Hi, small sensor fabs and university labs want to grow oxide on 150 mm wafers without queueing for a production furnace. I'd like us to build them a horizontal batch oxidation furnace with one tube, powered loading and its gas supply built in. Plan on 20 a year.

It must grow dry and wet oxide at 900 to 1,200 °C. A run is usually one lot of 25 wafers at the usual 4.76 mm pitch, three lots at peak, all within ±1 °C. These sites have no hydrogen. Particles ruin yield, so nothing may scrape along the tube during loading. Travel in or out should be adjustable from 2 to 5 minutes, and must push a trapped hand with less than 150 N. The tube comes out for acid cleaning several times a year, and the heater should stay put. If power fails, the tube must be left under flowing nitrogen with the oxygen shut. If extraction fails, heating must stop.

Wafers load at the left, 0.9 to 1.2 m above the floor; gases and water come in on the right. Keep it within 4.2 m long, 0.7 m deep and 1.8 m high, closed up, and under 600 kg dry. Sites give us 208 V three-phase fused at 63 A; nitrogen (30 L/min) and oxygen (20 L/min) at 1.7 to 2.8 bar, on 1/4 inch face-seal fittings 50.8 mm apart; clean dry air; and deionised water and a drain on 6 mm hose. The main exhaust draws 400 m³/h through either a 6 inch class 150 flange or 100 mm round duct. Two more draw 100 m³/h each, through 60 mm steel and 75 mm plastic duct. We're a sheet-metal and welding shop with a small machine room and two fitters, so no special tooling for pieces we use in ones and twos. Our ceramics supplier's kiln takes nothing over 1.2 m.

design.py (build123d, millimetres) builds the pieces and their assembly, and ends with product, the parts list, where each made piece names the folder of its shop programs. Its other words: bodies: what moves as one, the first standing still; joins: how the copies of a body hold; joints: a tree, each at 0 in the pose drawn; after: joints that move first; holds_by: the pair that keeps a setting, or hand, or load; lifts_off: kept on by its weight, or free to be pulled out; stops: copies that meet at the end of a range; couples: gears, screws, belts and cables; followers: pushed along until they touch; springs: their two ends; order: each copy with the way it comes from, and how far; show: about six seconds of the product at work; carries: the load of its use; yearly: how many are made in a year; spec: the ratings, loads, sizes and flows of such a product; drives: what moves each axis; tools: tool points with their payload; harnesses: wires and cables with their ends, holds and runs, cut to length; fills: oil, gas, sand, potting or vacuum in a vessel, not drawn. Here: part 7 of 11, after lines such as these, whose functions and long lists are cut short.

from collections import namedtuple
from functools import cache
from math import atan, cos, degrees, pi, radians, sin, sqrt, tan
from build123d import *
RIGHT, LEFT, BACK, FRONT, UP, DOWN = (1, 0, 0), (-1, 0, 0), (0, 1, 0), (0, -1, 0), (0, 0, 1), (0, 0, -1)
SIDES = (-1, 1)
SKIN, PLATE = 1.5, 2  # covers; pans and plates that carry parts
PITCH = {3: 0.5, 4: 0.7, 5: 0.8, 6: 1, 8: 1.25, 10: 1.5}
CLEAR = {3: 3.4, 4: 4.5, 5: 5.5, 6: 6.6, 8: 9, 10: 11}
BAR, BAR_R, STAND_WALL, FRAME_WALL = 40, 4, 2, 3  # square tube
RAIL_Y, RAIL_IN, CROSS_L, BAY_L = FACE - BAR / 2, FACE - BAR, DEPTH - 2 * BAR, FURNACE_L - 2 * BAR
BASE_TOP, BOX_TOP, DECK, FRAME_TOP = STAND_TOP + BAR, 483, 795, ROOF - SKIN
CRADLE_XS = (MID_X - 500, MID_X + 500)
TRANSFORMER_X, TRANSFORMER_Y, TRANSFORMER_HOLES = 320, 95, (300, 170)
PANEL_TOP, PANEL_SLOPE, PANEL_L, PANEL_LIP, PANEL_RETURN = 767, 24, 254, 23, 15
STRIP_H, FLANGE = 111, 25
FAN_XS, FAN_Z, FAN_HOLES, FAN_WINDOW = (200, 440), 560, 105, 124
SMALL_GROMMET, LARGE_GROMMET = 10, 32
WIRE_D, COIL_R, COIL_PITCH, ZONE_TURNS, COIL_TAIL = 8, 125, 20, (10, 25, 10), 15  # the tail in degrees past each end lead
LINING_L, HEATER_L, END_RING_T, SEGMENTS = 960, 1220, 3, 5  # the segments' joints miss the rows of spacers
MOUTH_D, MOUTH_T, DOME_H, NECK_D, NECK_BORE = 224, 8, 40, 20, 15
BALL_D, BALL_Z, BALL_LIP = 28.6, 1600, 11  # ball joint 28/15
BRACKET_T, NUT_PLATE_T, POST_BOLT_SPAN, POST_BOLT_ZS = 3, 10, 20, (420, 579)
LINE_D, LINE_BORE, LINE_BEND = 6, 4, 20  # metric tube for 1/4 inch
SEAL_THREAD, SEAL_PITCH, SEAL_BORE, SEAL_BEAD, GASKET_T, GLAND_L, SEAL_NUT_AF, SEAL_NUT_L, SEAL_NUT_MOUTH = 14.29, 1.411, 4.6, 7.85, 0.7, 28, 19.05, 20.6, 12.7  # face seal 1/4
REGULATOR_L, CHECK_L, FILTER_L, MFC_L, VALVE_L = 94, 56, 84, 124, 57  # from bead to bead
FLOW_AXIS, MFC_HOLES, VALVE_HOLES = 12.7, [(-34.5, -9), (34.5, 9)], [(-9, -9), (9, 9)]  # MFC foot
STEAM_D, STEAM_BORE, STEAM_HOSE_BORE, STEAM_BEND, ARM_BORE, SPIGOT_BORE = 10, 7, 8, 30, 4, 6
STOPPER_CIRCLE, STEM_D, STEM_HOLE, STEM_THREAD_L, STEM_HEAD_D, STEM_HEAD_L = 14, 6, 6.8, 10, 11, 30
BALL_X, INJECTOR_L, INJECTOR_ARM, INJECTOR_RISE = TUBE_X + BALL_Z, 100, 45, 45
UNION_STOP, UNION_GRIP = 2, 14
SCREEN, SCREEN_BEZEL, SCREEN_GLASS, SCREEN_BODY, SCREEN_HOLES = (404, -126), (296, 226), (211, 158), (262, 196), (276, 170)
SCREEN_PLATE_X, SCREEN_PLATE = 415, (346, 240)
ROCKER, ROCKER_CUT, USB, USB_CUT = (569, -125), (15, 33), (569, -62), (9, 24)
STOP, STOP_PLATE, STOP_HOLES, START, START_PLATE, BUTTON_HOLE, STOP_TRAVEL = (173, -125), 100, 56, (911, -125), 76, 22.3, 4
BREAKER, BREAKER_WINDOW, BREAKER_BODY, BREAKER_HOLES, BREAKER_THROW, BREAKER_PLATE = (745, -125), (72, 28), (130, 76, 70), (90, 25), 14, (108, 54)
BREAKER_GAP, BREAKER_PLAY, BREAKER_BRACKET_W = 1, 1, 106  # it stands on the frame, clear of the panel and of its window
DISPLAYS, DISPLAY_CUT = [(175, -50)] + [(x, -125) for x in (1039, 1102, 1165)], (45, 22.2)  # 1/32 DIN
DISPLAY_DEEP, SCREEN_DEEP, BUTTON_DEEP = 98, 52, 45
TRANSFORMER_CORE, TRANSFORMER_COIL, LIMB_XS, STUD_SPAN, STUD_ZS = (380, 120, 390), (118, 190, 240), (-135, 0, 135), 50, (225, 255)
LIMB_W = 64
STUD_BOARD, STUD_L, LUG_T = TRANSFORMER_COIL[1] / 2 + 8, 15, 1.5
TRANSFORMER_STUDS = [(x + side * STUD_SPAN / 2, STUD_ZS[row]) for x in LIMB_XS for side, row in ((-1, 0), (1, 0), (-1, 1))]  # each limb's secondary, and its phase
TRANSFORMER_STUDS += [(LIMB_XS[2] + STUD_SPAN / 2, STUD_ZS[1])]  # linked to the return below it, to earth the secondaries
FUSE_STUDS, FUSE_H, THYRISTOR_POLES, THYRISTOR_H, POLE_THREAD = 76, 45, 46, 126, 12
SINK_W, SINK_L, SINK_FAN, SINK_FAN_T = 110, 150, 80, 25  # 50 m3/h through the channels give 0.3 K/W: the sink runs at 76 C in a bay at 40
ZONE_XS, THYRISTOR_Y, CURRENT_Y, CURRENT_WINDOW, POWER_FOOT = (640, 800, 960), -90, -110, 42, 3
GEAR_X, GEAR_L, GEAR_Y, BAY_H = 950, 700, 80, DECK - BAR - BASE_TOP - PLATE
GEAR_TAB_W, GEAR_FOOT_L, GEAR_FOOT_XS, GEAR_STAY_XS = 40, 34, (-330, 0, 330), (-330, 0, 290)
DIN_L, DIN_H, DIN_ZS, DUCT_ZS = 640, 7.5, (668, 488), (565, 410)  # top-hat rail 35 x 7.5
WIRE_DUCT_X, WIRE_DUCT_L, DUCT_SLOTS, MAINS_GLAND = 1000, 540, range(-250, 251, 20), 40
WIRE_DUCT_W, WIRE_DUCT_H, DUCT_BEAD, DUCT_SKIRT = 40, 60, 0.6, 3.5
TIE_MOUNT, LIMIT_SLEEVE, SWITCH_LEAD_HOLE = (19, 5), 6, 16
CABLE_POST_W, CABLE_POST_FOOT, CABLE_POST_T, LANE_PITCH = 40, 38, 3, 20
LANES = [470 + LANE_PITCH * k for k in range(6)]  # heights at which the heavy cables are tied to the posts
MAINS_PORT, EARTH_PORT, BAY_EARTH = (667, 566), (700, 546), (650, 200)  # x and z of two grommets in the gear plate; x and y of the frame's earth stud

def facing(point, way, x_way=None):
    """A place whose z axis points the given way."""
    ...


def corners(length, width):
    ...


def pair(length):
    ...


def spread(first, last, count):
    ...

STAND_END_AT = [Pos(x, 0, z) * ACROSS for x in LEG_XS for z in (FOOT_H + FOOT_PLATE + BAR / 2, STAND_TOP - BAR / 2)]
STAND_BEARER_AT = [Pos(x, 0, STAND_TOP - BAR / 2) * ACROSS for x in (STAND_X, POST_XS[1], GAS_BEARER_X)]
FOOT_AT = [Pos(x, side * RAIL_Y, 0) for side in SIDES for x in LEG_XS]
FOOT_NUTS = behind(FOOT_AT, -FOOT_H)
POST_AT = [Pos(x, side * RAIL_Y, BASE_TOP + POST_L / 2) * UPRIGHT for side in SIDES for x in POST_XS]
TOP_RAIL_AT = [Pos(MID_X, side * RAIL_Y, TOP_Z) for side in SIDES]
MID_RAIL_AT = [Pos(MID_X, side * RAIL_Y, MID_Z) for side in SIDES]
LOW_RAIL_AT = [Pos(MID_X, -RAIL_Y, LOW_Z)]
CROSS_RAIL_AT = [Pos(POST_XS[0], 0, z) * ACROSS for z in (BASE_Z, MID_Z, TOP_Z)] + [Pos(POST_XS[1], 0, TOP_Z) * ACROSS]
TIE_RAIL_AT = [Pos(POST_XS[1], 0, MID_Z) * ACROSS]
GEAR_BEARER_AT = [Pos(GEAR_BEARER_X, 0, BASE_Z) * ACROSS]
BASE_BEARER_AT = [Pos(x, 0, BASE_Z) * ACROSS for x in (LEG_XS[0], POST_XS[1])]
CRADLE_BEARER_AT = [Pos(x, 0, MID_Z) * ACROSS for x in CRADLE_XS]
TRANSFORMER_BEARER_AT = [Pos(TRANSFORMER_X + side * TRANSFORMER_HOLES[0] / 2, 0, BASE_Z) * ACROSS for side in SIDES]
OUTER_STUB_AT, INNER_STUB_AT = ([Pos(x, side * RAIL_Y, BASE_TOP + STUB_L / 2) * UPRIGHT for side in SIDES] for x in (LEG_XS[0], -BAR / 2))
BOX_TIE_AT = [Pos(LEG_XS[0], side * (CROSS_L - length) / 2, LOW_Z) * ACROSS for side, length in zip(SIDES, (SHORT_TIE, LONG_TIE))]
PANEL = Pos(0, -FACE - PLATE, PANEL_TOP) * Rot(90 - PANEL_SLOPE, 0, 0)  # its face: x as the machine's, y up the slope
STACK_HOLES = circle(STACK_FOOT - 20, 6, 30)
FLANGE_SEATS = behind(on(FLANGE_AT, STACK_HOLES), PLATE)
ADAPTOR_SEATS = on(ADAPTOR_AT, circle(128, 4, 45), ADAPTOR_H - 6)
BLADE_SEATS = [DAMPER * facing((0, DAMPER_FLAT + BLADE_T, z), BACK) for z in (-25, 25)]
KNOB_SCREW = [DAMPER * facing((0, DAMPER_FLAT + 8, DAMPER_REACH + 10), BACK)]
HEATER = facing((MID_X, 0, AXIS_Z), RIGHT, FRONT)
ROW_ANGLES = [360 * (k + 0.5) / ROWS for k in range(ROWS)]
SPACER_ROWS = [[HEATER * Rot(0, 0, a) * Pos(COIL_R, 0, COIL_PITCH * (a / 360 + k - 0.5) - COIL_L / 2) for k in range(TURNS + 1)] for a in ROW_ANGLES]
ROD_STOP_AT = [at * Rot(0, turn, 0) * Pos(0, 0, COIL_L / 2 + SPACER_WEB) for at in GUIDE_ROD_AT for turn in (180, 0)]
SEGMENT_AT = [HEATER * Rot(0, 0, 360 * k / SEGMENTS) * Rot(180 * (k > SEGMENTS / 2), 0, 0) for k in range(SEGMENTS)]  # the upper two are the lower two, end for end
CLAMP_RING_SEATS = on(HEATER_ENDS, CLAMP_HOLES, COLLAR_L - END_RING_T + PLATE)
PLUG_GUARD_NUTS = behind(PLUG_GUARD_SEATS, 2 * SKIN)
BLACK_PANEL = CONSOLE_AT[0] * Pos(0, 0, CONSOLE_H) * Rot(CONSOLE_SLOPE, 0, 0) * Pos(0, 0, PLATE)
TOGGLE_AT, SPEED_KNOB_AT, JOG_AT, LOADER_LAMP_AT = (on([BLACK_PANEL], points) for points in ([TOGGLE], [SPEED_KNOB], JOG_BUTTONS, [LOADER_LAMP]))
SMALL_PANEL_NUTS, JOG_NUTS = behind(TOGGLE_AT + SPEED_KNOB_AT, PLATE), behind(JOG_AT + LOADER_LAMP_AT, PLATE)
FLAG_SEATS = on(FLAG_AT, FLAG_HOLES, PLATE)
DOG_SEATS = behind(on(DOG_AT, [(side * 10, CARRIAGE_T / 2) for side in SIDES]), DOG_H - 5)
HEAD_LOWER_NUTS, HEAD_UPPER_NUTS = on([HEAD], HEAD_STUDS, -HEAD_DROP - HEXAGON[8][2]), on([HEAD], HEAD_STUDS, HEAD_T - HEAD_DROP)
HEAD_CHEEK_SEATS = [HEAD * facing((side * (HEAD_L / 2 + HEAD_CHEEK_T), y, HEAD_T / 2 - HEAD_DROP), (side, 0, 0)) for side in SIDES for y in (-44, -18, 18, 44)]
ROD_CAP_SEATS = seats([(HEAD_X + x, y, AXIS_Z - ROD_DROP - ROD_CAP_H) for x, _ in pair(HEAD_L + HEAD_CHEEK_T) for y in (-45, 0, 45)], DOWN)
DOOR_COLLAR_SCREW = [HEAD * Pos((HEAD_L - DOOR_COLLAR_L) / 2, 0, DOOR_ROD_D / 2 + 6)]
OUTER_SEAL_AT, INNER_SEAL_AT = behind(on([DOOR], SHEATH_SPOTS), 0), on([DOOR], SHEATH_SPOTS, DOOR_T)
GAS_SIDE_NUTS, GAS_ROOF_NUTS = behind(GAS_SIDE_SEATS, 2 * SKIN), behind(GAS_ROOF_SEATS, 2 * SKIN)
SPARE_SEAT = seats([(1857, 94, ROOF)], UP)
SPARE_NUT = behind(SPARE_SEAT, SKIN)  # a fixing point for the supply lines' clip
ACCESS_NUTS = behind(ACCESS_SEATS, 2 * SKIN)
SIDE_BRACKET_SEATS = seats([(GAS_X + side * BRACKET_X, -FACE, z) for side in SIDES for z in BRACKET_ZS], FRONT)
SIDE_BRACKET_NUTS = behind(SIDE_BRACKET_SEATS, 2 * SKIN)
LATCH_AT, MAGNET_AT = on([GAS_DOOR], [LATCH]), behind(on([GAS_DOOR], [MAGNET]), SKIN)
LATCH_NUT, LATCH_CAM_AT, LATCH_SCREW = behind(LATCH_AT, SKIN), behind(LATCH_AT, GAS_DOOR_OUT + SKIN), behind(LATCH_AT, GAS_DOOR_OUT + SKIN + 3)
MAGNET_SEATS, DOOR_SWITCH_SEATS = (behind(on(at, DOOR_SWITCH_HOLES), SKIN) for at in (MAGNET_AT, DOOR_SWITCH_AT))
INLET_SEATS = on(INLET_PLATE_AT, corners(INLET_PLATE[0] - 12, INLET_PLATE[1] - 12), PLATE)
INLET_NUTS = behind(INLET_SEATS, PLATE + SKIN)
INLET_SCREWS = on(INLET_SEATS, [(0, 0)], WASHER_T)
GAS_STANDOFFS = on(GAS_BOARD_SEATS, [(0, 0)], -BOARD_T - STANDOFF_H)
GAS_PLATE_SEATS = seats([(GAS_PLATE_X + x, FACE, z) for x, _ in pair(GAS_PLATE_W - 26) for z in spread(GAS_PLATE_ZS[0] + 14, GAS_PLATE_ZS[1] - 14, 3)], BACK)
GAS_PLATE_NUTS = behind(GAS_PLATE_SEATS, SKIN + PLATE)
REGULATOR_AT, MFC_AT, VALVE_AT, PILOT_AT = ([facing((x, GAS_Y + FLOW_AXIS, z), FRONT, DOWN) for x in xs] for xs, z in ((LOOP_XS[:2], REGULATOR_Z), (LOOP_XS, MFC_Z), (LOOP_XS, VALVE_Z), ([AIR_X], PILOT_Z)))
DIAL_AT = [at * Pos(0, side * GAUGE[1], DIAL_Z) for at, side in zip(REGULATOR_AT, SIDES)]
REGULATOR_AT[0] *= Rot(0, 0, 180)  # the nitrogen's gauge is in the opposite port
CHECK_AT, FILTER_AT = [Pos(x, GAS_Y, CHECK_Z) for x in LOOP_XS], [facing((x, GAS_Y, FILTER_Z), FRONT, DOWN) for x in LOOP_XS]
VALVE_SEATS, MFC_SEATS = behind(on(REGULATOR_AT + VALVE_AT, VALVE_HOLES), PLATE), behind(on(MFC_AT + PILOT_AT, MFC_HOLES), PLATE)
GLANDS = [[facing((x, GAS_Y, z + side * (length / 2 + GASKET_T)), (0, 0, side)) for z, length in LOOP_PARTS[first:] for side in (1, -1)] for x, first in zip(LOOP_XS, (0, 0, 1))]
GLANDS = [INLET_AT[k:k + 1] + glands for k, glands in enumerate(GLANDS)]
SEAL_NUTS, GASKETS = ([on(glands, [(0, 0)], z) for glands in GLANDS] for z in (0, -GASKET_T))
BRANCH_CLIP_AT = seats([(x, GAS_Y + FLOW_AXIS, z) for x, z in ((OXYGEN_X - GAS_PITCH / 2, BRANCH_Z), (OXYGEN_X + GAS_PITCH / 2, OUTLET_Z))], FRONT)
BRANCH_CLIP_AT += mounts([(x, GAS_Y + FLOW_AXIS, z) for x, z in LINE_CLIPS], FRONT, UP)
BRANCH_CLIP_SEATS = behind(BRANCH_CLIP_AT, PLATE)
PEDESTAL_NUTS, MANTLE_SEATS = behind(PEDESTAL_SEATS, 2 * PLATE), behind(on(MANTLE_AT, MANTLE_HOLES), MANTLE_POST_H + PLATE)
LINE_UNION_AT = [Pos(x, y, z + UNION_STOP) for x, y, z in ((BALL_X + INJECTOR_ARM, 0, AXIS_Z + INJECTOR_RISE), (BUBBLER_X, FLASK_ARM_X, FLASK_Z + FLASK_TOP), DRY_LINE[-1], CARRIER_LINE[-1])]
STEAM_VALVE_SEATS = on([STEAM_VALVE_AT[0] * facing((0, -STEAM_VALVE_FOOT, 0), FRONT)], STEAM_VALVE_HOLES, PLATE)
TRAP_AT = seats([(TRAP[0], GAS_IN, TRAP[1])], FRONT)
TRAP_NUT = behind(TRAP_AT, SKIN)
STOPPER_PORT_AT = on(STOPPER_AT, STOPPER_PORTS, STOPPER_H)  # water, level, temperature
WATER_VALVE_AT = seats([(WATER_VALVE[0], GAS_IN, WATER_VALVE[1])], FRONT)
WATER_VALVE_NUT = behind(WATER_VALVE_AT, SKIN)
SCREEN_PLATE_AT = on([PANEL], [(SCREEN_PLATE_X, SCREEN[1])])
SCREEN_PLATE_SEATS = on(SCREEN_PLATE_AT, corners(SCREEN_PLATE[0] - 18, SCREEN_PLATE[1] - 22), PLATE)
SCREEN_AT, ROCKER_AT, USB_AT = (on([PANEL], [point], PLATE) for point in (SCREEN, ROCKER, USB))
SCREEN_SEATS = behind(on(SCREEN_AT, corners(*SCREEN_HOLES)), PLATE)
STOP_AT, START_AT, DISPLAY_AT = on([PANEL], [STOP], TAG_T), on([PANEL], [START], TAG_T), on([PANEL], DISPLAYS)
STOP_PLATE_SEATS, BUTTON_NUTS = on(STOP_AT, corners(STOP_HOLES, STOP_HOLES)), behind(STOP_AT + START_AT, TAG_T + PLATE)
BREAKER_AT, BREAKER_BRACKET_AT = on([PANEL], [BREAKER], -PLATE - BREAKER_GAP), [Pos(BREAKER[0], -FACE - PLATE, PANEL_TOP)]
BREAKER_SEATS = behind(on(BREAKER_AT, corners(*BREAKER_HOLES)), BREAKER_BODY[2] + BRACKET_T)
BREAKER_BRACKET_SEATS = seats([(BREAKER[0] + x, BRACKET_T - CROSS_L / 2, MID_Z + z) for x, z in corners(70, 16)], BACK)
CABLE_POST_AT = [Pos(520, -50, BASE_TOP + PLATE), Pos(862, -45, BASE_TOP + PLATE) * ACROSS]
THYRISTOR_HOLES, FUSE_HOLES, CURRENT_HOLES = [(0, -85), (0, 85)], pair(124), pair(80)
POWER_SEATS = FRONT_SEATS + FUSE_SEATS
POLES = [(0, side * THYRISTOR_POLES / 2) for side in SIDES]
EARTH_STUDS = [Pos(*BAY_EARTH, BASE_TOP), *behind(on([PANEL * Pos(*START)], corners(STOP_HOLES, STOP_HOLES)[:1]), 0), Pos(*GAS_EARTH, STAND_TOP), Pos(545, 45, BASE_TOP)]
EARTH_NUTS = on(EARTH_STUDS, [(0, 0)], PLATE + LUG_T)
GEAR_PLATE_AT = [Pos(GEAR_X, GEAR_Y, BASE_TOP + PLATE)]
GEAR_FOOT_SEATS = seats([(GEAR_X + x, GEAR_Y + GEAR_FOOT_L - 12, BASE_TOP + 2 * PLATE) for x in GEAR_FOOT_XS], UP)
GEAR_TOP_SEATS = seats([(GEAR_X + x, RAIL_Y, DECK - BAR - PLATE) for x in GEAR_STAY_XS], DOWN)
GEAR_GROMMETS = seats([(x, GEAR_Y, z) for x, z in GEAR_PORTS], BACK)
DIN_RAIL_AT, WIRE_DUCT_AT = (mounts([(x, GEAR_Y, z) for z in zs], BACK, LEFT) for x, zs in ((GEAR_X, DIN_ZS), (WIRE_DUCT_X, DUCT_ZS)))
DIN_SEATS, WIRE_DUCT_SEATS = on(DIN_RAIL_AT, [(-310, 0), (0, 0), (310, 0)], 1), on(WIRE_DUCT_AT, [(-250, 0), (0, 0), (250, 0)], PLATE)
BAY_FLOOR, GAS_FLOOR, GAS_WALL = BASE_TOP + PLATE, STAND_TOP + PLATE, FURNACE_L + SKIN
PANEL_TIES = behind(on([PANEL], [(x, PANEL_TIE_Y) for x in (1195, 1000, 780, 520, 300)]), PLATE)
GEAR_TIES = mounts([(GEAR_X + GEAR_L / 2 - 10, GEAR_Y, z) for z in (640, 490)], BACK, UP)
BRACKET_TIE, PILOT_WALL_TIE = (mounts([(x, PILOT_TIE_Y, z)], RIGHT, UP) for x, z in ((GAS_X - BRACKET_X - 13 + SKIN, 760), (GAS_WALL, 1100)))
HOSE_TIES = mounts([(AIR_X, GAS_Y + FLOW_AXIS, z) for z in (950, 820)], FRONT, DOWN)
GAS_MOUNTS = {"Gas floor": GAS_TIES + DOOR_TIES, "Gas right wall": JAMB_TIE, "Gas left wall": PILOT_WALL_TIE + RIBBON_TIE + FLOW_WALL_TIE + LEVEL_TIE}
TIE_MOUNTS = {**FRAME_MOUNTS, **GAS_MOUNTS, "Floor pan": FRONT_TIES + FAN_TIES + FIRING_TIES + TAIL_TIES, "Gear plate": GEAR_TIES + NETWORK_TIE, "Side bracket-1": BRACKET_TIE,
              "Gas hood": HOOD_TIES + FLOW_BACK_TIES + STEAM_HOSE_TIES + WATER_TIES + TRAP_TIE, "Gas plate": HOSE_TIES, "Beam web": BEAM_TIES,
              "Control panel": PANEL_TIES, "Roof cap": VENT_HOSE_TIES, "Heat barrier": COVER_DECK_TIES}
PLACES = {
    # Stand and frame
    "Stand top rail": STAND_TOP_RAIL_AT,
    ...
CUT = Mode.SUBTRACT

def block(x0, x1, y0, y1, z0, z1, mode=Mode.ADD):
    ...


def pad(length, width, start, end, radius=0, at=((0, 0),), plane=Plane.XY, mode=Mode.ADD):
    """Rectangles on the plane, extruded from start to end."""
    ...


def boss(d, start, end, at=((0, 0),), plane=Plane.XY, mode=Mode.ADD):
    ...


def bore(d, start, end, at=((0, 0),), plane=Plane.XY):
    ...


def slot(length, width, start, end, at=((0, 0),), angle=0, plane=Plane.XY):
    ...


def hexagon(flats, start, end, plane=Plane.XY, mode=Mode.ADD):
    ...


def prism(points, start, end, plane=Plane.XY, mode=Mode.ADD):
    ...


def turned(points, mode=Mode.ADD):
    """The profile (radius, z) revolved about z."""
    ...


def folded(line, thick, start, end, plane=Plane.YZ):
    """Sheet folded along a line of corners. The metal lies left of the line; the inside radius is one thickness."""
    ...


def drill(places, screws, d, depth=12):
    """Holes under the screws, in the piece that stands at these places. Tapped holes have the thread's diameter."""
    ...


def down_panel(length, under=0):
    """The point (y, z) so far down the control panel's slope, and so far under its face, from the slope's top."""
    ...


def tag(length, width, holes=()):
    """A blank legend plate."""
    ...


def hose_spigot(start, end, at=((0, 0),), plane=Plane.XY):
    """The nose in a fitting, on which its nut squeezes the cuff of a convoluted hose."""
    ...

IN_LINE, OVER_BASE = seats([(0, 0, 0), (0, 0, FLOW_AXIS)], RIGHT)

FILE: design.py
@cache
def make_injector():
    arm = Plane(facing((0, 0, INJECTOR_ARM), BACK))
    with BuildPart() as injector:
        Sphere(BALL_D / 2 + 3)
        bore(2 * BALL_D, -BALL_D, 3)
        turned([(0, 5), (NECK_D / 2, 5), (NECK_D / 2, 58), (STEAM_D / 2, 68), (STEAM_D / 2, INJECTOR_L), (0, INJECTOR_L)])
        boss(LINE_D, 0, INJECTOR_RISE, plane=arm)
        Sphere(BALL_D / 2, mode=CUT)
        turned([(0, 0), (NECK_BORE / 2, 0), (NECK_BORE / 2, 57), (STEAM_BORE / 2, 67), (STEAM_BORE / 2, INJECTOR_L), (0, INJECTOR_L)], CUT)
        bore(ARM_BORE, 0, INJECTOR_RISE, plane=arm)
    return injector.part


@cache
def make_joint_clamp():
    """Two forks, one behind the ball and one behind the socket."""
    fork = NECK_D / 2 + 0.5
    back, front = -sqrt((BALL_D / 2) ** 2 - fork ** 2), sqrt((BALL_D / 2 + 3) ** 2 - fork ** 2)
    with BuildPart() as clamp:
        block(-20, 20, -30, 12, back - 2, front + 2)
        block(-20, 20, -27, 12, back, front, CUT)
        slot(60, 2 * fork, back - 2, front + 2, [(0, 30 - fork)], 90)
    return clamp.part


@cache
def make_union(lower, upper, passage):
    flats, end = max(lower, upper) + 7, UNION_STOP + UNION_GRIP
    with BuildPart() as union:
        boss(flats - 2, -end, end)
        for start, stop in ((-end, -5), (-3, 3), (5, end)):
            hexagon(flats, start, stop)
        bore(lower, -end, -UNION_STOP)
        bore(upper, UNION_STOP, end)
        bore(passage, -end, end)
    return union.part


def make_vent_union():
    with BuildPart() as union:
        add(make_union(STEAM_D, STEAM_D, SPIGOT_BORE))
        hose_spigot(-UNION_STOP - UNION_GRIP, 0)
    return union.part


# ---------------------------------------------------------------- Control panel
@cache
def make_screen_plate():
    with BuildPart() as plate:
        pad(*SCREEN_PLATE, 0, PLATE, 3)
        for (x, y), (length, width) in ((SCREEN, (SCREEN_BODY[0] + 1, SCREEN_BODY[1] + 1)), (ROCKER, ROCKER_CUT), (USB, USB_CUT)):
            pad(length, width, 0, PLATE, at=[(x - SCREEN_PLATE_X, y - SCREEN[1])], mode=CUT)
        drill(SCREEN_PLATE_AT, SCREEN_PLATE_SEATS + SCREEN_SEATS, CLEAR[4])
    return plate.part


@cache
def make_touch_screen():
    with BuildPart() as screen:
        pad(*SCREEN_BEZEL, 0, 9, 14)
        chamfer(screen.edges().group_by(Axis.Z)[-1], 3)
        pad(SCREEN_BEZEL[0] - 44, SCREEN_BEZEL[1] - 26, 8, 9, 4, mode=CUT)
        pad(SCREEN_GLASS[0] + 2.4, SCREEN_GLASS[1] + 2.4, 6, 9, mode=CUT)
        pad(*SCREEN_BODY, -SCREEN_DEEP, 0, 3)
        bore(4, 0, 7, corners(*SCREEN_HOLES))
    return screen.part


@cache
def make_screen_glass():
    with BuildPart() as glass:
        pad(*SCREEN_GLASS, 6, 7.5)
    return glass.part


def snap_in(cut, bezel, high, deep):
    """A unit for a panel cut-out: bezel, body, and a sprung barb at each end."""
    pad(*bezel, 0, high, 1)
    pad(cut[0] - 0.2, cut[1] - 0.2, -deep, 0)
    for side in SIDES:
        edge = side * (cut[1] / 2 - 0.1)
        prism([(edge, -PLATE), (edge + side * 0.6, -PLATE), (edge, -PLATE - 6)], -3, 3, Plane.YZ)
        block(-cut[0] / 2, cut[0] / 2, edge - side, edge - side * 2, -PLATE - 12, 0, CUT)


@cache
def make_temperature_display():
    with BuildPart() as display:
        snap_in(DISPLAY_CUT, (49, 25), 6, DISPLAY_DEEP)
        pad(34, 11, 5.5, 6, at=[(-3, 4)], mode=CUT)
        boss(5, 6, 6.6, [(x, -7) for x in spread(-15, 15, 4)])
    return display.part


@cache
def make_rocker_switch():
    with BuildPart() as switch:
        snap_in(ROCKER_CUT, (20, 39), 2, 24)
        prism([(-14, 2), (14, 2), (14, 8), (0, 4.5), (-14, 3)], -6, 6, Plane.YZ)
    return switch.part


@cache
def make_usb_socket():
    with BuildPart() as socket:
        snap_in(USB_CUT, (12, 29), 2, 26)
        pad(5.1, 12.5, -8, 2, mode=CUT)
    return socket.part


def button_body(collar):
    turned([(0, -BUTTON_DEEP), (10, -BUTTON_DEEP), (10, -16), (11, -16), (11, 0), (14.75, 0), (14.75, collar, 1), (0, collar)])


@cache
def make_stop_body():
    with BuildPart() as body:
        button_body(11)
        bore(16.1, -10, 11)
    return body.part


@cache
def make_stop_head():
    with BuildPart() as head:
        turned([(0, STOP_TRAVEL - 10), (8, STOP_TRAVEL - 10), (8, 11 + STOP_TRAVEL), (15, 11 + STOP_TRAVEL), (22, 21), (22, 29, 4), (0, 32)])
    return head.part


@cache
def make_start_button():
    with BuildPart() as button:
        button_body(10)
        turned([(10.5, 8), (11.5, 8), (11.5, 10), (10.5, 10)], CUT)
    return button.part


@cache
def make_stop_plate():
    return tag(STOP_PLATE, STOP_PLATE, [(BUTTON_HOLE, [(0, 0)]), (CLEAR[4], corners(STOP_HOLES, STOP_HOLES))])


@cache
def make_start_plate():
    return tag(START_PLATE, START_PLATE, [(BUTTON_HOLE, [(0, 0)])])


@cache
def make_breaker_plate():
    return tag(*BREAKER_PLATE)


@cache
def make_display_tag():
    return tag(42, 13)


@cache
def make_main_breaker():
    length, width, deep = BREAKER_BODY
    with BuildPart() as breaker:
        pad(length, width, -deep, 0, 2)
        pad(BREAKER_WINDOW[0] - 2 * BREAKER_PLAY, BREAKER_WINDOW[1] - 2 * BREAKER_PLAY, 0, 4)
        pad(36 + BREAKER_THROW, 17.2, -6, 4, mode=CUT)
        pad(14, 18, -18, 0, at=[(side * (length / 2 - 7), y) for side in SIDES for y in (-25, 0, 25)], mode=CUT)  # over the terminal screws
        bore(5, -deep, 10 - deep, corners(*BREAKER_HOLES))
    return breaker.part


@cache
def make_breaker_handle():
    x = -BREAKER_THROW / 2
    with BuildPart() as handle:
        pad(36, 17, -6, 4, at=[(x, 0)])
        pad(10, 17, 4, 20, 2, [(x, 0)])
    return handle.part


@cache
def make_breaker_bracket():
    """It hangs from the frame's front rail, so that the mains are wired from the front, and the control panel comes off without them."""
    deep, rail, a = PLATE + BREAKER_GAP + BREAKER_BODY[2], BAR + PLATE, radians(PANEL_SLOPE)
    knee, foot = (deep * cos(a) - rail) / sin(a), BREAKER_BODY[1] / 2 - BREAKER[1]
    with BuildPart() as bracket:
        folded([(rail, DECK - BAR_R - PANEL_TOP), down_panel(knee, deep), down_panel(foot, deep)], BRACKET_T, -BREAKER_BRACKET_W / 2, BREAKER_BRACKET_W / 2)
        drill(BREAKER_BRACKET_AT, BREAKER_SEATS + BREAKER_BRACKET_SEATS, CLEAR[5])
    return bracket.part


# ---------------------------------------------------------------- Power bay
@cache
def make_transformer():
    length, thick, high = TRANSFORMER_CORE
    with BuildPart() as core:
        pad(LIMB_W, thick, 5, high + 5, at=[(x, 0) for x in LIMB_XS])
        pad(length + 20, thick + 12, 5, 65)
        pad(length + 20, thick + 12, high - 55, high + 5)
        pad(50, TRANSFORMER_HOLES[1] + 40, 0, 5, at=pair(TRANSFORMER_HOLES[0]))
        pad(length + 100, 6, high - 45, high + 5)
        bore(22, -thick, thick, [(x, high - 20) for x, _ in pair(length + 60)], Plane.XZ)  # lifting eyes
        bore(CLEAR[8], 0, 5, corners(*TRANSFORMER_HOLES))
    return core.part


@cache
def make_transformer_windings():
    length, thick, high = TRANSFORMER_CORE
    wide, deep, tall = TRANSFORMER_COIL
    with BuildPart() as coils:
        pad(wide, deep, 80, 80 + tall, 30, [(x, 0) for x in LIMB_XS])
        block(-length / 2, length / 2, -STUD_BOARD, -deep / 2, STUD_ZS[0] - 15, STUD_ZS[1] + 15)  # terminal board
        boss(8, STUD_BOARD, STUD_BOARD + STUD_L, TRANSFORMER_STUDS, Plane.XZ)
        pad(LIMB_W, thick, 0, high, at=[(x, 0) for x in LIMB_XS], mode=CUT)
    return coils.part


@cache
def make_thyristor_unit():
    with BuildPart() as unit:
        pad(SINK_W, 190, 0, POWER_FOOT, 3)
        block(-SINK_W / 2, SINK_W / 2, -SINK_L / 2, SINK_L / 2 - SINK_FAN_T, POWER_FOOT, 90)
        pad(7, SINK_L, 8, 78, at=[(x, 0) for x in spread(-48, 48, 10)], mode=CUT)
        fan = facing((0, SINK_L / 2, POWER_FOOT + SINK_FAN / 2), FRONT)  # it blows forward through the channels
        pad(SINK_FAN, SINK_FAN, 0, SINK_FAN_T, plane=Plane(fan))
        bore(SINK_FAN - 4, 0, SINK_FAN_T, plane=Plane(fan))
        boss(32, 0, SINK_FAN_T - 4, plane=Plane(fan))
        pad(SINK_FAN, 4, 0, 3, plane=Plane(fan))
        with Locations(*[fan * Rot(0, 0, 72 * k) * Pos(25, 0, 12) * Rot(40, 0, 0) for k in range(5)]):
            Box(23, 18, 1.2)
        pad(36, 94, 90, 120, 2)
        boss(14, 120, THYRISTOR_H, POLES)
        bore(6, THYRISTOR_H - POLE_THREAD, THYRISTOR_H, POLES)
        bore(CLEAR[5], 0, POWER_FOOT, THYRISTOR_HOLES)
    return unit.part


@cache
def make_zone_fuse():
    with BuildPart() as fuse:
        pad(140, 40, 0, POWER_FOOT, 3)
        pad(24, 34, POWER_FOOT, FUSE_H, 2, pair(FUSE_STUDS))
        boss(30, -26, 26, [(0, 30)], Plane.YZ)
        boss(8, FUSE_H, FUSE_H + STUD_L, pair(FUSE_STUDS))
        bore(CLEAR[5], 0, POWER_FOOT, FUSE_HOLES)
    return fuse.part


@cache
def make_current_transformer():
    with BuildPart() as case:
        pad(96, 30, 0, POWER_FOOT, 3)
        pad(60, 30, POWER_FOOT, 82)
        bore(23, -15, 15, [(0, CURRENT_WINDOW)], Plane.XZ)
        bore(CLEAR[5], 0, POWER_FOOT, CURRENT_HOLES)
    return case.part


@cache
def make_cable_post():
    """A ladder: each cable is tied to the rung between two slots."""
    slots = [(0, z + LANE_PITCH / 2 - BAY_FLOOR) for z in (LANES[0] - LANE_PITCH, *LANES)]
    with BuildPart() as post:
        folded([(-CABLE_POST_FOOT, 0), (0, 0), (0, LANES[-1] + LANE_PITCH - BAY_FLOOR)], CABLE_POST_T, -CABLE_POST_W / 2, CABLE_POST_W / 2)
        slot(CABLE_POST_W / 2, 6, 0, CABLE_POST_T, slots, plane=Plane.XZ)
        drill(CABLE_POST_AT[:1], POWER_SEATS, CLEAR[5])
    return post.part


@cache
def make_gear_plate():
    half, tab, stay = GEAR_L / 2, GEAR_TAB_W / 2, RAIL_Y - GEAR_Y + 12
    with BuildPart() as plate:
        folded([(stay, BAY_H), (-PLATE, BAY_H), (-PLATE, 0), (GEAR_FOOT_L, 0)], PLATE, -half, half)
        for a, b in zip(GEAR_FOOT_XS, GEAR_FOOT_XS[1:]):
            block(a + tab, b - tab, -PLATE, GEAR_FOOT_L, 0, 2 * PLATE, CUT)
        for a, b in zip(GEAR_STAY_XS, (*GEAR_STAY_XS[1:], half + tab)):
            block(a + tab, b - tab, FLANGE, stay, BAY_H - PLATE, BAY_H, CUT)
        block(CRADLE_XS[1] - GEAR_X - BAR, GEAR_STAY_XS[-1] - tab, -PLATE, FLANGE, BAY_H - 12, BAY_H, CUT)  # clears the cradle's bearer
        block(GEAR_FOOT_XS[0] + tab, BAY_EARTH[0] - GEAR_X + 10, -PLATE, 0, 0, STUD_L + 3, CUT)  # passes over the earth stud
        drill(GEAR_PLATE_AT, GEAR_FOOT_SEATS + GEAR_TOP_SEATS, CLEAR[5])
        drill(GEAR_PLATE_AT, GEAR_GROMMETS, LARGE_GROMMET)
        drill(GEAR_PLATE_AT, DIN_SEATS + WIRE_DUCT_SEATS, 4)
    return plate.part


@cache
def make_din_rail():
    half = [(13.5, 0), (13.5, DIN_H - 1), (17.5, DIN_H - 1), (17.5, DIN_H), (12.5, DIN_H), (12.5, 1)]
    with BuildPart() as rail:
        prism(half + [(-y, z) for y, z in half[::-1]], -DIN_L / 2, DIN_L / 2, Plane.YZ)
        drill(DIN_RAIL_AT[:1], DIN_SEATS, CLEAR[4])
    return rail.part

def duct_section(mode=Mode.ADD):
    """The cover snaps over a bead along the fingers' tips."""
    side = [(WIRE_DUCT_W / 2 + out, WIRE_DUCT_H - down) for out, down in ((0, WIRE_DUCT_H), (0, 2.2), (DUCT_BEAD, 1.8), (0, 0))]
    prism(side + [(-y, z) for y, z in side[::-1]], -WIRE_DUCT_L / 2, WIRE_DUCT_L / 2, Plane.YZ, mode)


@cache
def make_wire_duct():
    with BuildPart() as duct:
        duct_section()
        pad(WIRE_DUCT_L, WIRE_DUCT_W - 2 * PLATE, PLATE, WIRE_DUCT_H, mode=CUT)
        pad(12, 2 * WIRE_DUCT_W, 12, WIRE_DUCT_H, at=[(x, 0) for x in DUCT_SLOTS], mode=CUT)
        drill(WIRE_DUCT_AT[:1], WIRE_DUCT_SEATS, CLEAR[4])
    return duct.part


@cache
def make_duct_cover():
    with BuildPart() as cover:
        pad(WIRE_DUCT_L, WIRE_DUCT_W + 2 * SKIN, WIRE_DUCT_H - DUCT_SKIRT, WIRE_DUCT_H + SKIN)
        fillet(cover.edges().filter_by(Axis.X).group_by(Axis.Z)[-1], 1)
        duct_section(CUT)
    return cover.part


@cache
def make_rail_device(wide, high, deep, nose, shoulder, poles):
    """A unit that snaps on the top-hat rail, with its terminal screws in the shoulders."""
    with BuildPart() as device:
        pad(wide, high, 0, shoulder)
        pad(wide, nose, shoulder, deep)
        for side in SIDES:
            prism([(side * y, z) for y, z in ((17.6, 0), (17.6, -1), (17, -1), (17.6, -5.5), (19, -5.5), (19, 0))], -wide / 2, wide / 2, Plane.YZ)
        screws = [(wide * ((k + 0.5) / poles - 0.5), side * (high + nose) / 4) for k in range(poles) for side in SIDES]
        bore(min(0.6 * wide / poles, 0.35 * (high - nose)), shoulder - 4, shoulder, screws)
    return device.part


@cache
def make_tie_mount():
    side, high = TIE_MOUNT
    with BuildPart() as mount:
        pad(side, side, 0, 1.5, 2)
        pad(9, 9, 1.5, high)
        pad(4.5, 9, 1.5, high - 1.2, mode=CUT)
        pad(9, 4.5, 1.5, high - 1.2, mode=CUT)
    return mount.part


@cache
def make_cabinet_fan():
    with BuildPart() as fan:
        pad(120, 120, 0, 38, 6)
        bore(115, 0, 38)
        boss(64, 3, 38)
        with BuildSketch(Plane.XY.offset(34)):
            with PolarLocations(45, 3):
                Rectangle(30, 6)
        extrude(amount=4)
        with Locations(*[Rot(0, 0, 72 * k) * Pos(42, 0, 18) * Rot(40, 0, 0) for k in range(5)]):
            Box(26, 30, 1.5)
        bore(4, 0, 38, corners(FAN_HOLES, FAN_HOLES))
    return fan.part


@cache
def make_mains_gland():
    with BuildPart() as gland:
        turned([(0, -13), (MAINS_GLAND / 2, -13), (MAINS_GLAND / 2, 12), (23, 12), (23, 36, 6), (0, 36)])
        hexagon(48, 0, 7)
        Hole(12)
    return gland.part


# ---------------------------------------------------------------- Words of the product
STAINLESS, GAS_STEEL, STEEL, GALVANISED = "stainless steel 304", "stainless steel 316L", "mild steel S235", "galvanised steel DX51D"
ALUMINIUM, ALUMINIUM_SHEET, FREE_STAINLESS = "aluminium 6061-T6", "aluminium 5052-H32", "stainless steel 303"
CLINCH_STAINLESS = "stainless steel 420"  # clinch parts are bought hardened, to bite into the 304 sheet
QUARTZ, ALUMINA, CARBIDE, FIBRE, HEATER_ALLOY = "quartz glass", "ceramic Al2O3", "ceramic SiC", "ceramic fibre board", "kanthal FeCrAl"
WHITE, IVORY = "#eef2f8 paint", "#ece6d6 plastic"


def made(folder, material, finish, **more):
    return {"folder": folder, "material": material, "finish": finish, **more}


def bought(name, material, finish, grams, **more):
    return {"bought": name, "material": material, "finish": finish, "grams": grams, **more}


def standard(name, material=STAINLESS):
    return {"bought": name, "material": material, "finish": "stainless"}


def thread(male, d, pitch, start, end):
    return {"male": male, "d": d, "pitch": pitch, "from": [0, 0, start], "to": [0, 0, end]}


def tapped(d, points, start, end):
    return [{"male": False, "d": d, "pitch": PITCH[d], "from": [x, y, start], "to": [x, y, end]} for x, y in points]


def studs(d, places, length):
    return [{"male": True, "d": d, "pitch": PITCH[d], "from": spot(at), "to": spot(at, z=length)} for at in places]


def copies(*wanted):
    """Names of copies: of a piece, of one copy, or of what stands at a list of places."""
    names = []
    for item in wanted:
        if isinstance(item, str):
            names += [f"{item}-{k + 1}" for k in range(len(PLACES[item]))] if item in PLACES else [item]
        else:
            names += [f"{name}-{k + 1}" for place in item for name, places in PLACES.items() for k, at in enumerate(places) if at is place]
    return names


def join(these, those, kind):
    """Each of these to its share of those."""
    a, b = copies(these), copies(those)
    count = max(len(a), len(b))
    return [[a[k * len(a) // count], b[k * len(b) // count], kind] for k in range(count)]


def join_all(these, those, kind):
    return [[a, b, kind] for a in copies(*these) for b in copies(*those)]


def put(what, way=None, travel=60, **more):
    return {"put": copies(what), **({"from": list(way), "travel": travel} if way else {}), **more}


def each(what, way, travel=60):
    return [put(name, way, travel) for name in copies(what)]


def way_of(place):
    return tuple(round(v, 6) + 0 for v in Plane(place).z_dir)


def fit(places, travel=20):
    """Steps that bring screws, nuts and the like in along their own axes."""
    return [put([at for at in places if way_of(at) == way], way, travel) for way in dict.fromkeys(map(way_of, places))]


def reach(places, travel=20, *onward):
    """The same inside a housing: one by one, with the further moves that lead out of it."""
    return [put([at], path=[[travel * v for v in way_of(at)], *map(list, onward)]) for at in places]


def aside(name, steps, way=None, travel=60, **more):
    """A group that is built on the bench and then put in."""
    return [{"group": name, "steps": steps}, put("@" + name, way, travel, **more)]


def spot(place, x=0, y=0, z=0):
    return list((place * Pos(x, y, z)).position)


GEAR_MOTOR = "worm gear motor 24 V 10 rpm, 3.5 N m, 58 x 40, shaft 8 mm"
LINEAR_GUIDE = "profile rail and carriage 20, standard, 1340 long, 17.8 kN"
HINGE, QUARTER_TURN = "weld-on lift-off hinge 80 x 12, stainless", "quarter-turn latch 19 with wing knob, grip 18"
REGULATOR = "gas pressure regulator 1/4 face seal, 0 to 2 bar, with outlet gauge 40"


def seal_threads(length, axis=Location()):
    return [{"male": True, "d": SEAL_THREAD, "pitch": SEAL_PITCH, "from": spot(axis, z=side * (length / 2 - 4.8)), "to": spot(axis, z=side * (length / 2 - 13))} for side in SIDES]


def flow_controller(litres, at_rest="closed"):
    """The nitrogen's control valve opens fully without power, so that the purge flows through it."""
    return bought(f"mass flow controller 1/4 face seal, {litres} slm, 38 wide, normally {at_rest}", GAS_STEEL, "light grey paint", 950, threads=seal_threads(MFC_L, OVER_BASE) + tapped(4, MFC_HOLES, 0, 7))


def gas_valve(at_rest):
    """Without power or pilot air, springs shut the oxygen and open the nitrogen."""
    return bought(f"gas diaphragm valve 1/4 face seal, air operated, normally {at_rest}", GAS_STEEL, "blue anodised", 231, threads=seal_threads(VALVE_L, OVER_BASE) + tapped(5, VALVE_HOLES, 0, 7))


def gland_steps(loop, k):
    """A gland with its nut slid on from the weld end."""
    return [put([GLANDS[loop][k]]), put([SEAL_NUTS[loop][k]], way_of(GLANDS[loop][k]), 45)]


def bead_side(loop, k):
    return way_of(GLANDS[loop][k] * Rot(180, 0, 0))


def gasket_step(loop, k):
    """It is clipped on after welding."""
    return put([GASKETS[loop][k]], bead_side(loop, k), 20)


TOUCH_PANEL = "touch panel 10.4 inch, cut-out 263 x 197, 24 V 20 W"
STOP_BUTTON = "emergency stop button 22 mm, 44 mm head, twist release, 2 NC"
MAIN_BREAKER = "moulded-case breaker 3-pole 63 A 25 kA"
STEM_THREAD = [thread(True, 8, PITCH[8], 0, -STEM_THREAD_L)]
TRANSFORMER = "dry three-phase transformer 22.5 kVA, 208 V to 28, 68 and 28 V at 110 A, middle winding reversed"  # 7.5 kVA a limb, which the centre zone takes
YELLOW = "#d8d02a paint"
SWITCHGEAR = ["Contactor", "Control breaker", "Mantle breaker", "Mantle relay", "Power supply", "Safety relay", "Controller", "Temperature module", "Analogue module"]
TERMINALS = ["Mains terminal", "Earth terminal", "Terminal strip"]


def rail_unit(name, grams, finish="light grey plastic"):
    return bought(name, "PA6-GF30 V0", finish, grams)


def with_nuts(sheet, nuts):
    """A sheet and the clinch nuts or standoffs that are pressed into it."""
    return [put(sheet), *fit(nuts, 6)]


def jumper(loop, k):
    """Two glands with their nuts, welded back to back."""
    name = f"gland {loop}.{k}"
    return [*gland_steps(loop, k), *aside(name, gland_steps(loop, k + 1), DOWN, 20), gasket_step(loop, k), gasket_step(loop, k + 1)]


def gas_loop(loop):
    """Check valve, filter, flow controller and valve, screwed together from the top down."""
    steps = [put([CHECK_AT[loop]])]
    for k, part in zip((-7, -5, -3), (FILTER_AT, MFC_AT, VALVE_AT)):
        steps += [*aside(f"jumper {loop}.{k}", jumper(loop, k), DOWN, 20), put([part[loop]], DOWN, 20)]
    return steps


def welded_on(loop, k):
    """A gland with its nut, brought to the tube end that it is welded to."""
    return [*aside(f"end {loop}.{k}", gland_steps(loop, k), bead_side(loop, k), 20), gasket_step(loop, k)]


def zone_steps(coil, first, last):
    """A zone's coil with its spacers, which are run on along the wire turn by turn."""
    return [put(coil), *[put(turn, along=coil) for turn in list(zip(*SPACER_ROWS))[first:last]]]


def outward(degrees_round):
    """Away from the heater's axis."""
    return way_of(HEATER * Rot(0, 0, degrees_round) * Rot(0, 90, 0))


OFF_PANEL, INTO_PANEL, OFF_BLACK = way_of(PANEL), way_of(PANEL * Rot(180, 0, 0)), way_of(BLACK_PANEL)

STAND_STEPS = [
    put("Stand top rail-1"), *each(STAND_BEARER_AT, BACK), put("Stand top rail-2", BACK), put("Stand post", DOWN), put("Stand low rail", DOWN),
    *[step for k, way in enumerate((LEFT, RIGHT, LEFT, RIGHT), 1) for step in aside(f"leg {k}", [put(f"Foot plate-{k}"), put(f"Weld nut-{k}", UP), put(f"Stand leg-{k}", UP)], way)],
    put(STAND_END_AT[:2], LEFT), put(STAND_END_AT[2:], RIGHT), put("Stand sleeve", UP),
    *[step for k in range(4) for step in aside(f"foot {k + 1}", [put([FOOT_AT[k]]), put([FOOT_NUTS[k]], UP)], DOWN, 40)],
]
FRAME_STEPS = [
    put("Front base rail"), put(BASE_BEARER_AT + TRANSFORMER_BEARER_AT + CROSS_RAIL_AT[:1] + GEAR_BEARER_AT, BACK), put("Rear base rail", BACK),
    put(POST_AT, UP), put(OUTER_STUB_AT, UP), put(INNER_STUB_AT, LEFT), put("Box floor", UP, 110), put("Box rail", LEFT), put("Post mount", UP), put("Mount rib", UP), put(BOX_TIE_AT, LEFT),
    put(LOW_RAIL_AT + MID_RAIL_AT[:1] + TOP_RAIL_AT[:1], FRONT), put(MID_RAIL_AT[1:] + TOP_RAIL_AT[1:], BACK),
    put(CROSS_RAIL_AT[1:3], LEFT), put(CROSS_RAIL_AT[3:] + TIE_RAIL_AT, RIGHT), put(CRADLE_BEARER_AT, UP), put("Cable bar", DOWN), put("Frame sleeve", DOWN),
]
GEAR_STEPS = [
    put("Gear plate"), put(GEAR_GROMMETS, BACK, 10), put("DIN rail", BACK), put("Wire duct", BACK), *fit(DIN_SEATS + GEAR_TIES), *fit(WIRE_DUCT_SEATS, 70),
    *[put(name, BACK, 20) for name in SWITCHGEAR + TERMINALS],
]
HEATER_STEPS = [
    *zone_steps("Centre coil-1", ZONE_TURNS[0], sum(ZONE_TURNS[:2])),
    *aside("load zone", zone_steps("End coil-1", 0, ZONE_TURNS[0]), LEFT), *aside("source zone", zone_steps("End coil-2", sum(ZONE_TURNS[:2]), None), RIGHT),
    put("Guide rod", RIGHT, LINING_L + 20), *fit(ROD_STOP_AT, 40), put("Power lead", FRONT, 30),
    put("Front inner strip", FRONT, 130), put("Inner strip", RIGHT, LINING_L + 20),
    *[put([at], outward(angle), 130) for at, angle in zip(SEGMENT_AT, (0, *ROW_ANGLES[1:-1]))],
    put("Vestibule-1", LEFT), put("Vestibule-2", RIGHT),
    put("Heater shell", RIGHT, HEATER_L + 20), put("Shell strip", FRONT, 80),
    put("End ring-1", LEFT), put("End ring-2", RIGHT), put("Spike holder", FRONT, 20), put("Shell stud", RIGHT, 20), put("Shell pin", DOWN, 20),
    put("Lead bush", FRONT, 100), put("Lead packing", FRONT, 100),
    *[step for name in ("End block", "Soft collar", "Collar spacer", "Collar ring") for step in fit(PLACES[name], 60)], *fit(CLAMP_RING_SEATS, 45),
]
STACK_STEPS = [
    put("Stack pipe"), put("Stack foot-1", DOWN), put("Stack foot-2", UP), put("Stack probe", UP, 130), put("Stack flange", UP),
    *[put([at], path=[[0, 0, -20], [x, y, 0]]) for at, (x, y) in zip(FLANGE_SEATS, STACK_HOLES)],
    put("Flange plug", DOWN, 25), put("Duct adaptor", UP), *fit(ADAPTOR_SEATS, 40),
    *aside("damper", [put("Damper duct"), put("Damper bush-1", LEFT), put("Damper bush-2", RIGHT), put("Damper shaft", LEFT, 140), put("Damper clip", DOWN, 15), put("Damper blade", DOWN, 120), *fit(BLADE_SEATS, 10),
                      put("Wave washer", RIGHT), put("Knob shim", RIGHT), put("Damper knob", RIGHT), *fit(KNOB_SCREW)], UP),
]
GAS_CASE_STEPS = [
    *with_nuts("Gas floor", PEDESTAL_NUTS), put(EARTH_STUDS[2:3], DOWN),
    *aside("left wall", [*with_nuts("Gas left wall", GAS_SIDE_NUTS[:7] + PLUG_GUARD_NUTS), put(GAS_STANDOFFS, LEFT, 20), put("Dome sleeve", RIGHT), *each("Dome lining", RIGHT, 80),
                         put("Dome collar", LEFT), put("Hose grommet", RIGHT, 10)], LEFT),
    *aside("right wall", with_nuts("Gas right wall", GAS_SIDE_NUTS[7:]), RIGHT), *aside("front", with_nuts("Gas front", ACCESS_NUTS + GAS_ROOF_NUTS), FRONT),
    put("Hinge pin half", RIGHT), put("Gas door seal", RIGHT), *reach(sum(GAS_MOUNTS.values(), []), 60),
    *aside("harness bracket", [*with_nuts("Side bracket-1", SIDE_BRACKET_NUTS[:2]), *fit(BRACKET_TIE)], BACK, 520),
    *aside("switch bracket", [*with_nuts("Side bracket-2", SIDE_BRACKET_NUTS[2:]), put("Door switch", RIGHT), *fit(DOOR_SWITCH_SEATS, 12)], path=[[0, 20, 0], [-100, 0, 0], [0, 520, 0]]),
    *fit(SIDE_BRACKET_SEATS),
]
GAS_PLATE_STEPS = [
    *gas_loop(1),
    *aside("outlet manifold", [put("Weld tee-2"), put("Cross tube-2", RIGHT), put("Weld elbow-2", RIGHT), *welded_on(0, -1), *welded_on(1, -1), put("Dry line", DOWN)], DOWN, 20),
    *aside("nitrogen loop", gas_loop(0), UP, 20),
    *aside("nitrogen spool", [put("Spool tube"), *welded_on(0, 2), *welded_on(0, 3)], UP, 20),
    *aside("oxygen branch", [put("Weld tee-1"), put("Cross tube-1", LEFT), put("Weld elbow-1", LEFT), *welded_on(1, 2), *welded_on(1, 3), *welded_on(2, 0)], UP, 20),
    *aside("carrier loop", [*gas_loop(2), *aside("carrier outlet", [put("Carrier line"), *welded_on(2, -1)], DOWN, 20)], path=[[0, 0, -16], [0, -200, 0]]),
    put(REGULATOR_AT[:1] + DIAL_AT[:1], UP, 20), put(REGULATOR_AT[1:] + DIAL_AT[1:], UP, 20),
    *aside("nitrogen inlet", jumper(0, 0), UP, 20), *aside("oxygen inlet", jumper(1, 0), UP, 20),
    put(BRANCH_CLIP_AT[2:], UP, 450),  # slid down from the lines' open ends
    *aside("bare gas plate", [*with_nuts("Gas plate", GAS_PLATE_NUTS), put(BRANCH_CLIP_AT[:2], FRONT), *fit(BRANCH_CLIP_SEATS[:2])], BACK),
    put("Pilot manifold", FRONT, 150), *fit(VALVE_SEATS + MFC_SEATS + BRANCH_CLIP_SEATS[2:], 12),
    put(LINE_UNION_AT[2:], UP, 20),
]
GAS_HOOD_STEPS = [
    put("Gas hood"), *fit(TIE_MOUNTS["Gas hood"], 60), put("Vent pipe", UP), put("Vent probe", UP, 80), put("Vent nozzle", UP, 100), put("Vent union-1", DOWN, 20),
    put(WATER_VALVE_AT + TRAP_AT, FRONT), *fit(WATER_VALVE_NUT + TRAP_NUT, 30),
    *fit(INLET_NUTS + SPARE_NUT, 6), put("Inlet plate", UP), *fit(INLET_SEATS), *fit(INLET_SCREWS + SPARE_SEAT), put("Inlet tag", UP),
    *aside("gas panel", GAS_PLATE_STEPS, path=[[0, 0, -40], [0, -600, 0]]), *fit(GAS_PLATE_SEATS), *fit(HOSE_TIES, 10),
    put("Seal plug", UP, 20), put("Vent sleeve", UP), put("Vent cap", UP),
]
GAS_DOOR_STEPS = [
    put("Gas door"), put("Hinge door half", BACK), put(LATCH_AT, RIGHT), *fit(LATCH_NUT, 30),
    put("Door magnet", LEFT), *fit(MAGNET_SEATS),
]
CARRIAGE_STEPS = [
    put("Carriage plate"), put("Arm dowel", BACK), put("Limit flag", UP), *fit(FLAG_SEATS), put("Chain dog", DOWN), *fit(DOG_SEATS, 35),
]
HEAD_STEPS = [
    put("Head plate"), put("Head cheek-1", LEFT), put("Head cheek-2", RIGHT), put("Door bush-1", LEFT), put("Door bush-2", RIGHT), *fit(HEAD_CHEEK_SEATS, 45),
]
DOOR_STEPS = [
    put("Quartz door"), put("Door stub", LEFT), put("Door packing", RIGHT), *fit(OUTER_SEAL_AT + INNER_SEAL_AT), put("Door holder", LEFT), put("Door pin", UP, 30),
]
BLACK_PANEL_STEPS = [
    put("Black panel"), put(TOGGLE_AT + SPEED_KNOB_AT + JOG_AT + LOADER_LAMP_AT, OFF_BLACK), *fit(SMALL_PANEL_NUTS + JOG_NUTS, 35), put("Console grommet", UP, 10),
]
CONTROL_PANEL_STEPS = [
    put("Control panel"), put(EARTH_STUDS[1:2], OFF_PANEL), *fit(EARTH_NUTS[1:2] + PANEL_TIES),
    *aside("screen", [put("Screen plate"), put(SCREEN_AT, OFF_PANEL, 70), *fit(SCREEN_SEATS, 60), put(ROCKER_AT + USB_AT, OFF_PANEL)], OFF_PANEL, 70), *fit(SCREEN_PLATE_SEATS),
    *[put(name, OFF_PANEL) for name in ("Stop plate", "Start plate", "Breaker plate", "Display tag")], *fit(STOP_PLATE_SEATS),
    put(STOP_AT, OFF_PANEL), put(START_AT, OFF_PANEL), *fit(BUTTON_NUTS, 50), put(DISPLAY_AT, OFF_PANEL, 110),
]


def baffle_steps(k):
    discs, ties = PLACES[("Source baffle", "Baffle")[k]], PLACES["Baffle tie"][3 * k:3 * k + 3]
    return [put(discs[:1]), put(ties, RIGHT), *each(discs[1:], RIGHT)]


ARM_STEPS = [
    put("Carriage arm"), put("Head stud", UP), *fit(HEAD_LOWER_NUTS, 40), *aside("head", HEAD_STEPS, UP, 100), *fit(HEAD_UPPER_NUTS),
    *aside("cantilever", [put("Cantilever rod"), put("Rod shank", LEFT), put("Rod sheath", RIGHT, 1150), *aside("tube door", DOOR_STEPS, RIGHT, 1200), *aside("door baffles", baffle_steps(1), RIGHT, 850),
                          put("Outer door", LEFT, 210)], path=[[0, 0, -12], [0, 200, 0]]),
    put("Rod cap", DOWN, 15), *fit(ROD_CAP_SEATS, 35), put("Door collar", UP), put("Door spring", UP), put("Door rod", LEFT, 220), *fit(DOOR_COLLAR_SCREW),
]
BUBBLER_STEPS = [
    put("Pedestal"), put("Valve post", RIGHT), put("Tray rim", UP), put("Mantle post", UP), put("Heating mantle", UP), *fit(MANTLE_SEATS, 55), put("Bubbler flask", UP, 120), put("Flask stopper", UP), put(STOPPER_PORT_AT, UP, 200),
    put("Steam union-1", UP), put("Steam line", UP), put("Steam valve", UP), *fit(STEAM_VALVE_SEATS), put("Steam hose", UP),
]


# ---------------------------------------------------------------- Wiring
End = namedtuple("End", "at words nets")  # at: where the free length starts; nets from pin 1 on
Hold = namedtuple("Hold", "at words")
Branch = namedtuple("Branch", "at along way")
STIFF = {"ferrule": 5, "ring": 11, "spade": 12, "solder": 2, "IDC": 2.3, "D-sub": 34, "Mini-Fit": 11, "RJ45": 22, "USB-A": 24}  # length of a terminal or plug
TERMINAL_PLUG_H, CRIMP_PLUG_H, RIBBON_PLUG_H, RIBBON_PITCH, LUG_RISE, BRANCH_STEP = 22, 11.4, 13, 1.27, 5, 20
COLOURS = {"PE": "green-yellow", "0V": "white", "L": "black", "HEAT": "black", "ZONE": "red", "TC+": "orange", "TC-": "white"}  # all others are blue
CORES = ["brown", "blue", "black", "white"]
AMPS = {"PE": 0, "TC": 0, "RAW24": 4, "+24V": 3, "0V": 3, "SAFE": 1.5, "L": 2, "HEAT": 2, "COOL": 0.4, "ON": 0.02, "CT": 0.02}


def by_net(table, net, otherwise):
    return next((value for start, value in table.items() if net.startswith(start)), otherwise)


def place_of(copy):
    name, number = copy.rsplit("-", 1)
    return PLACES[name][int(number) - 1]


def where(item):
    return Vector(getattr(item, "at", item))


def end(copy, by, nets, at, out, row=RIGHT, **more):
    """A terminal or socket of a bought unit, in the unit's own coordinates."""
    place, kind = place_of(copy), by.split()[0]
    out, row = (way_of(place * facing((0, 0, 0), way)) for way in (out, row))
    tip = Vector(spot(place, *at)) + Vector(out) * STIFF.get(kind, 0) + Vector(row) * LUG_RISE * (kind == "ring")
    return End(tip, {"on": copy, "by": by, "at": spot(place, *at), "out": out, "row": row, **more}, nets)
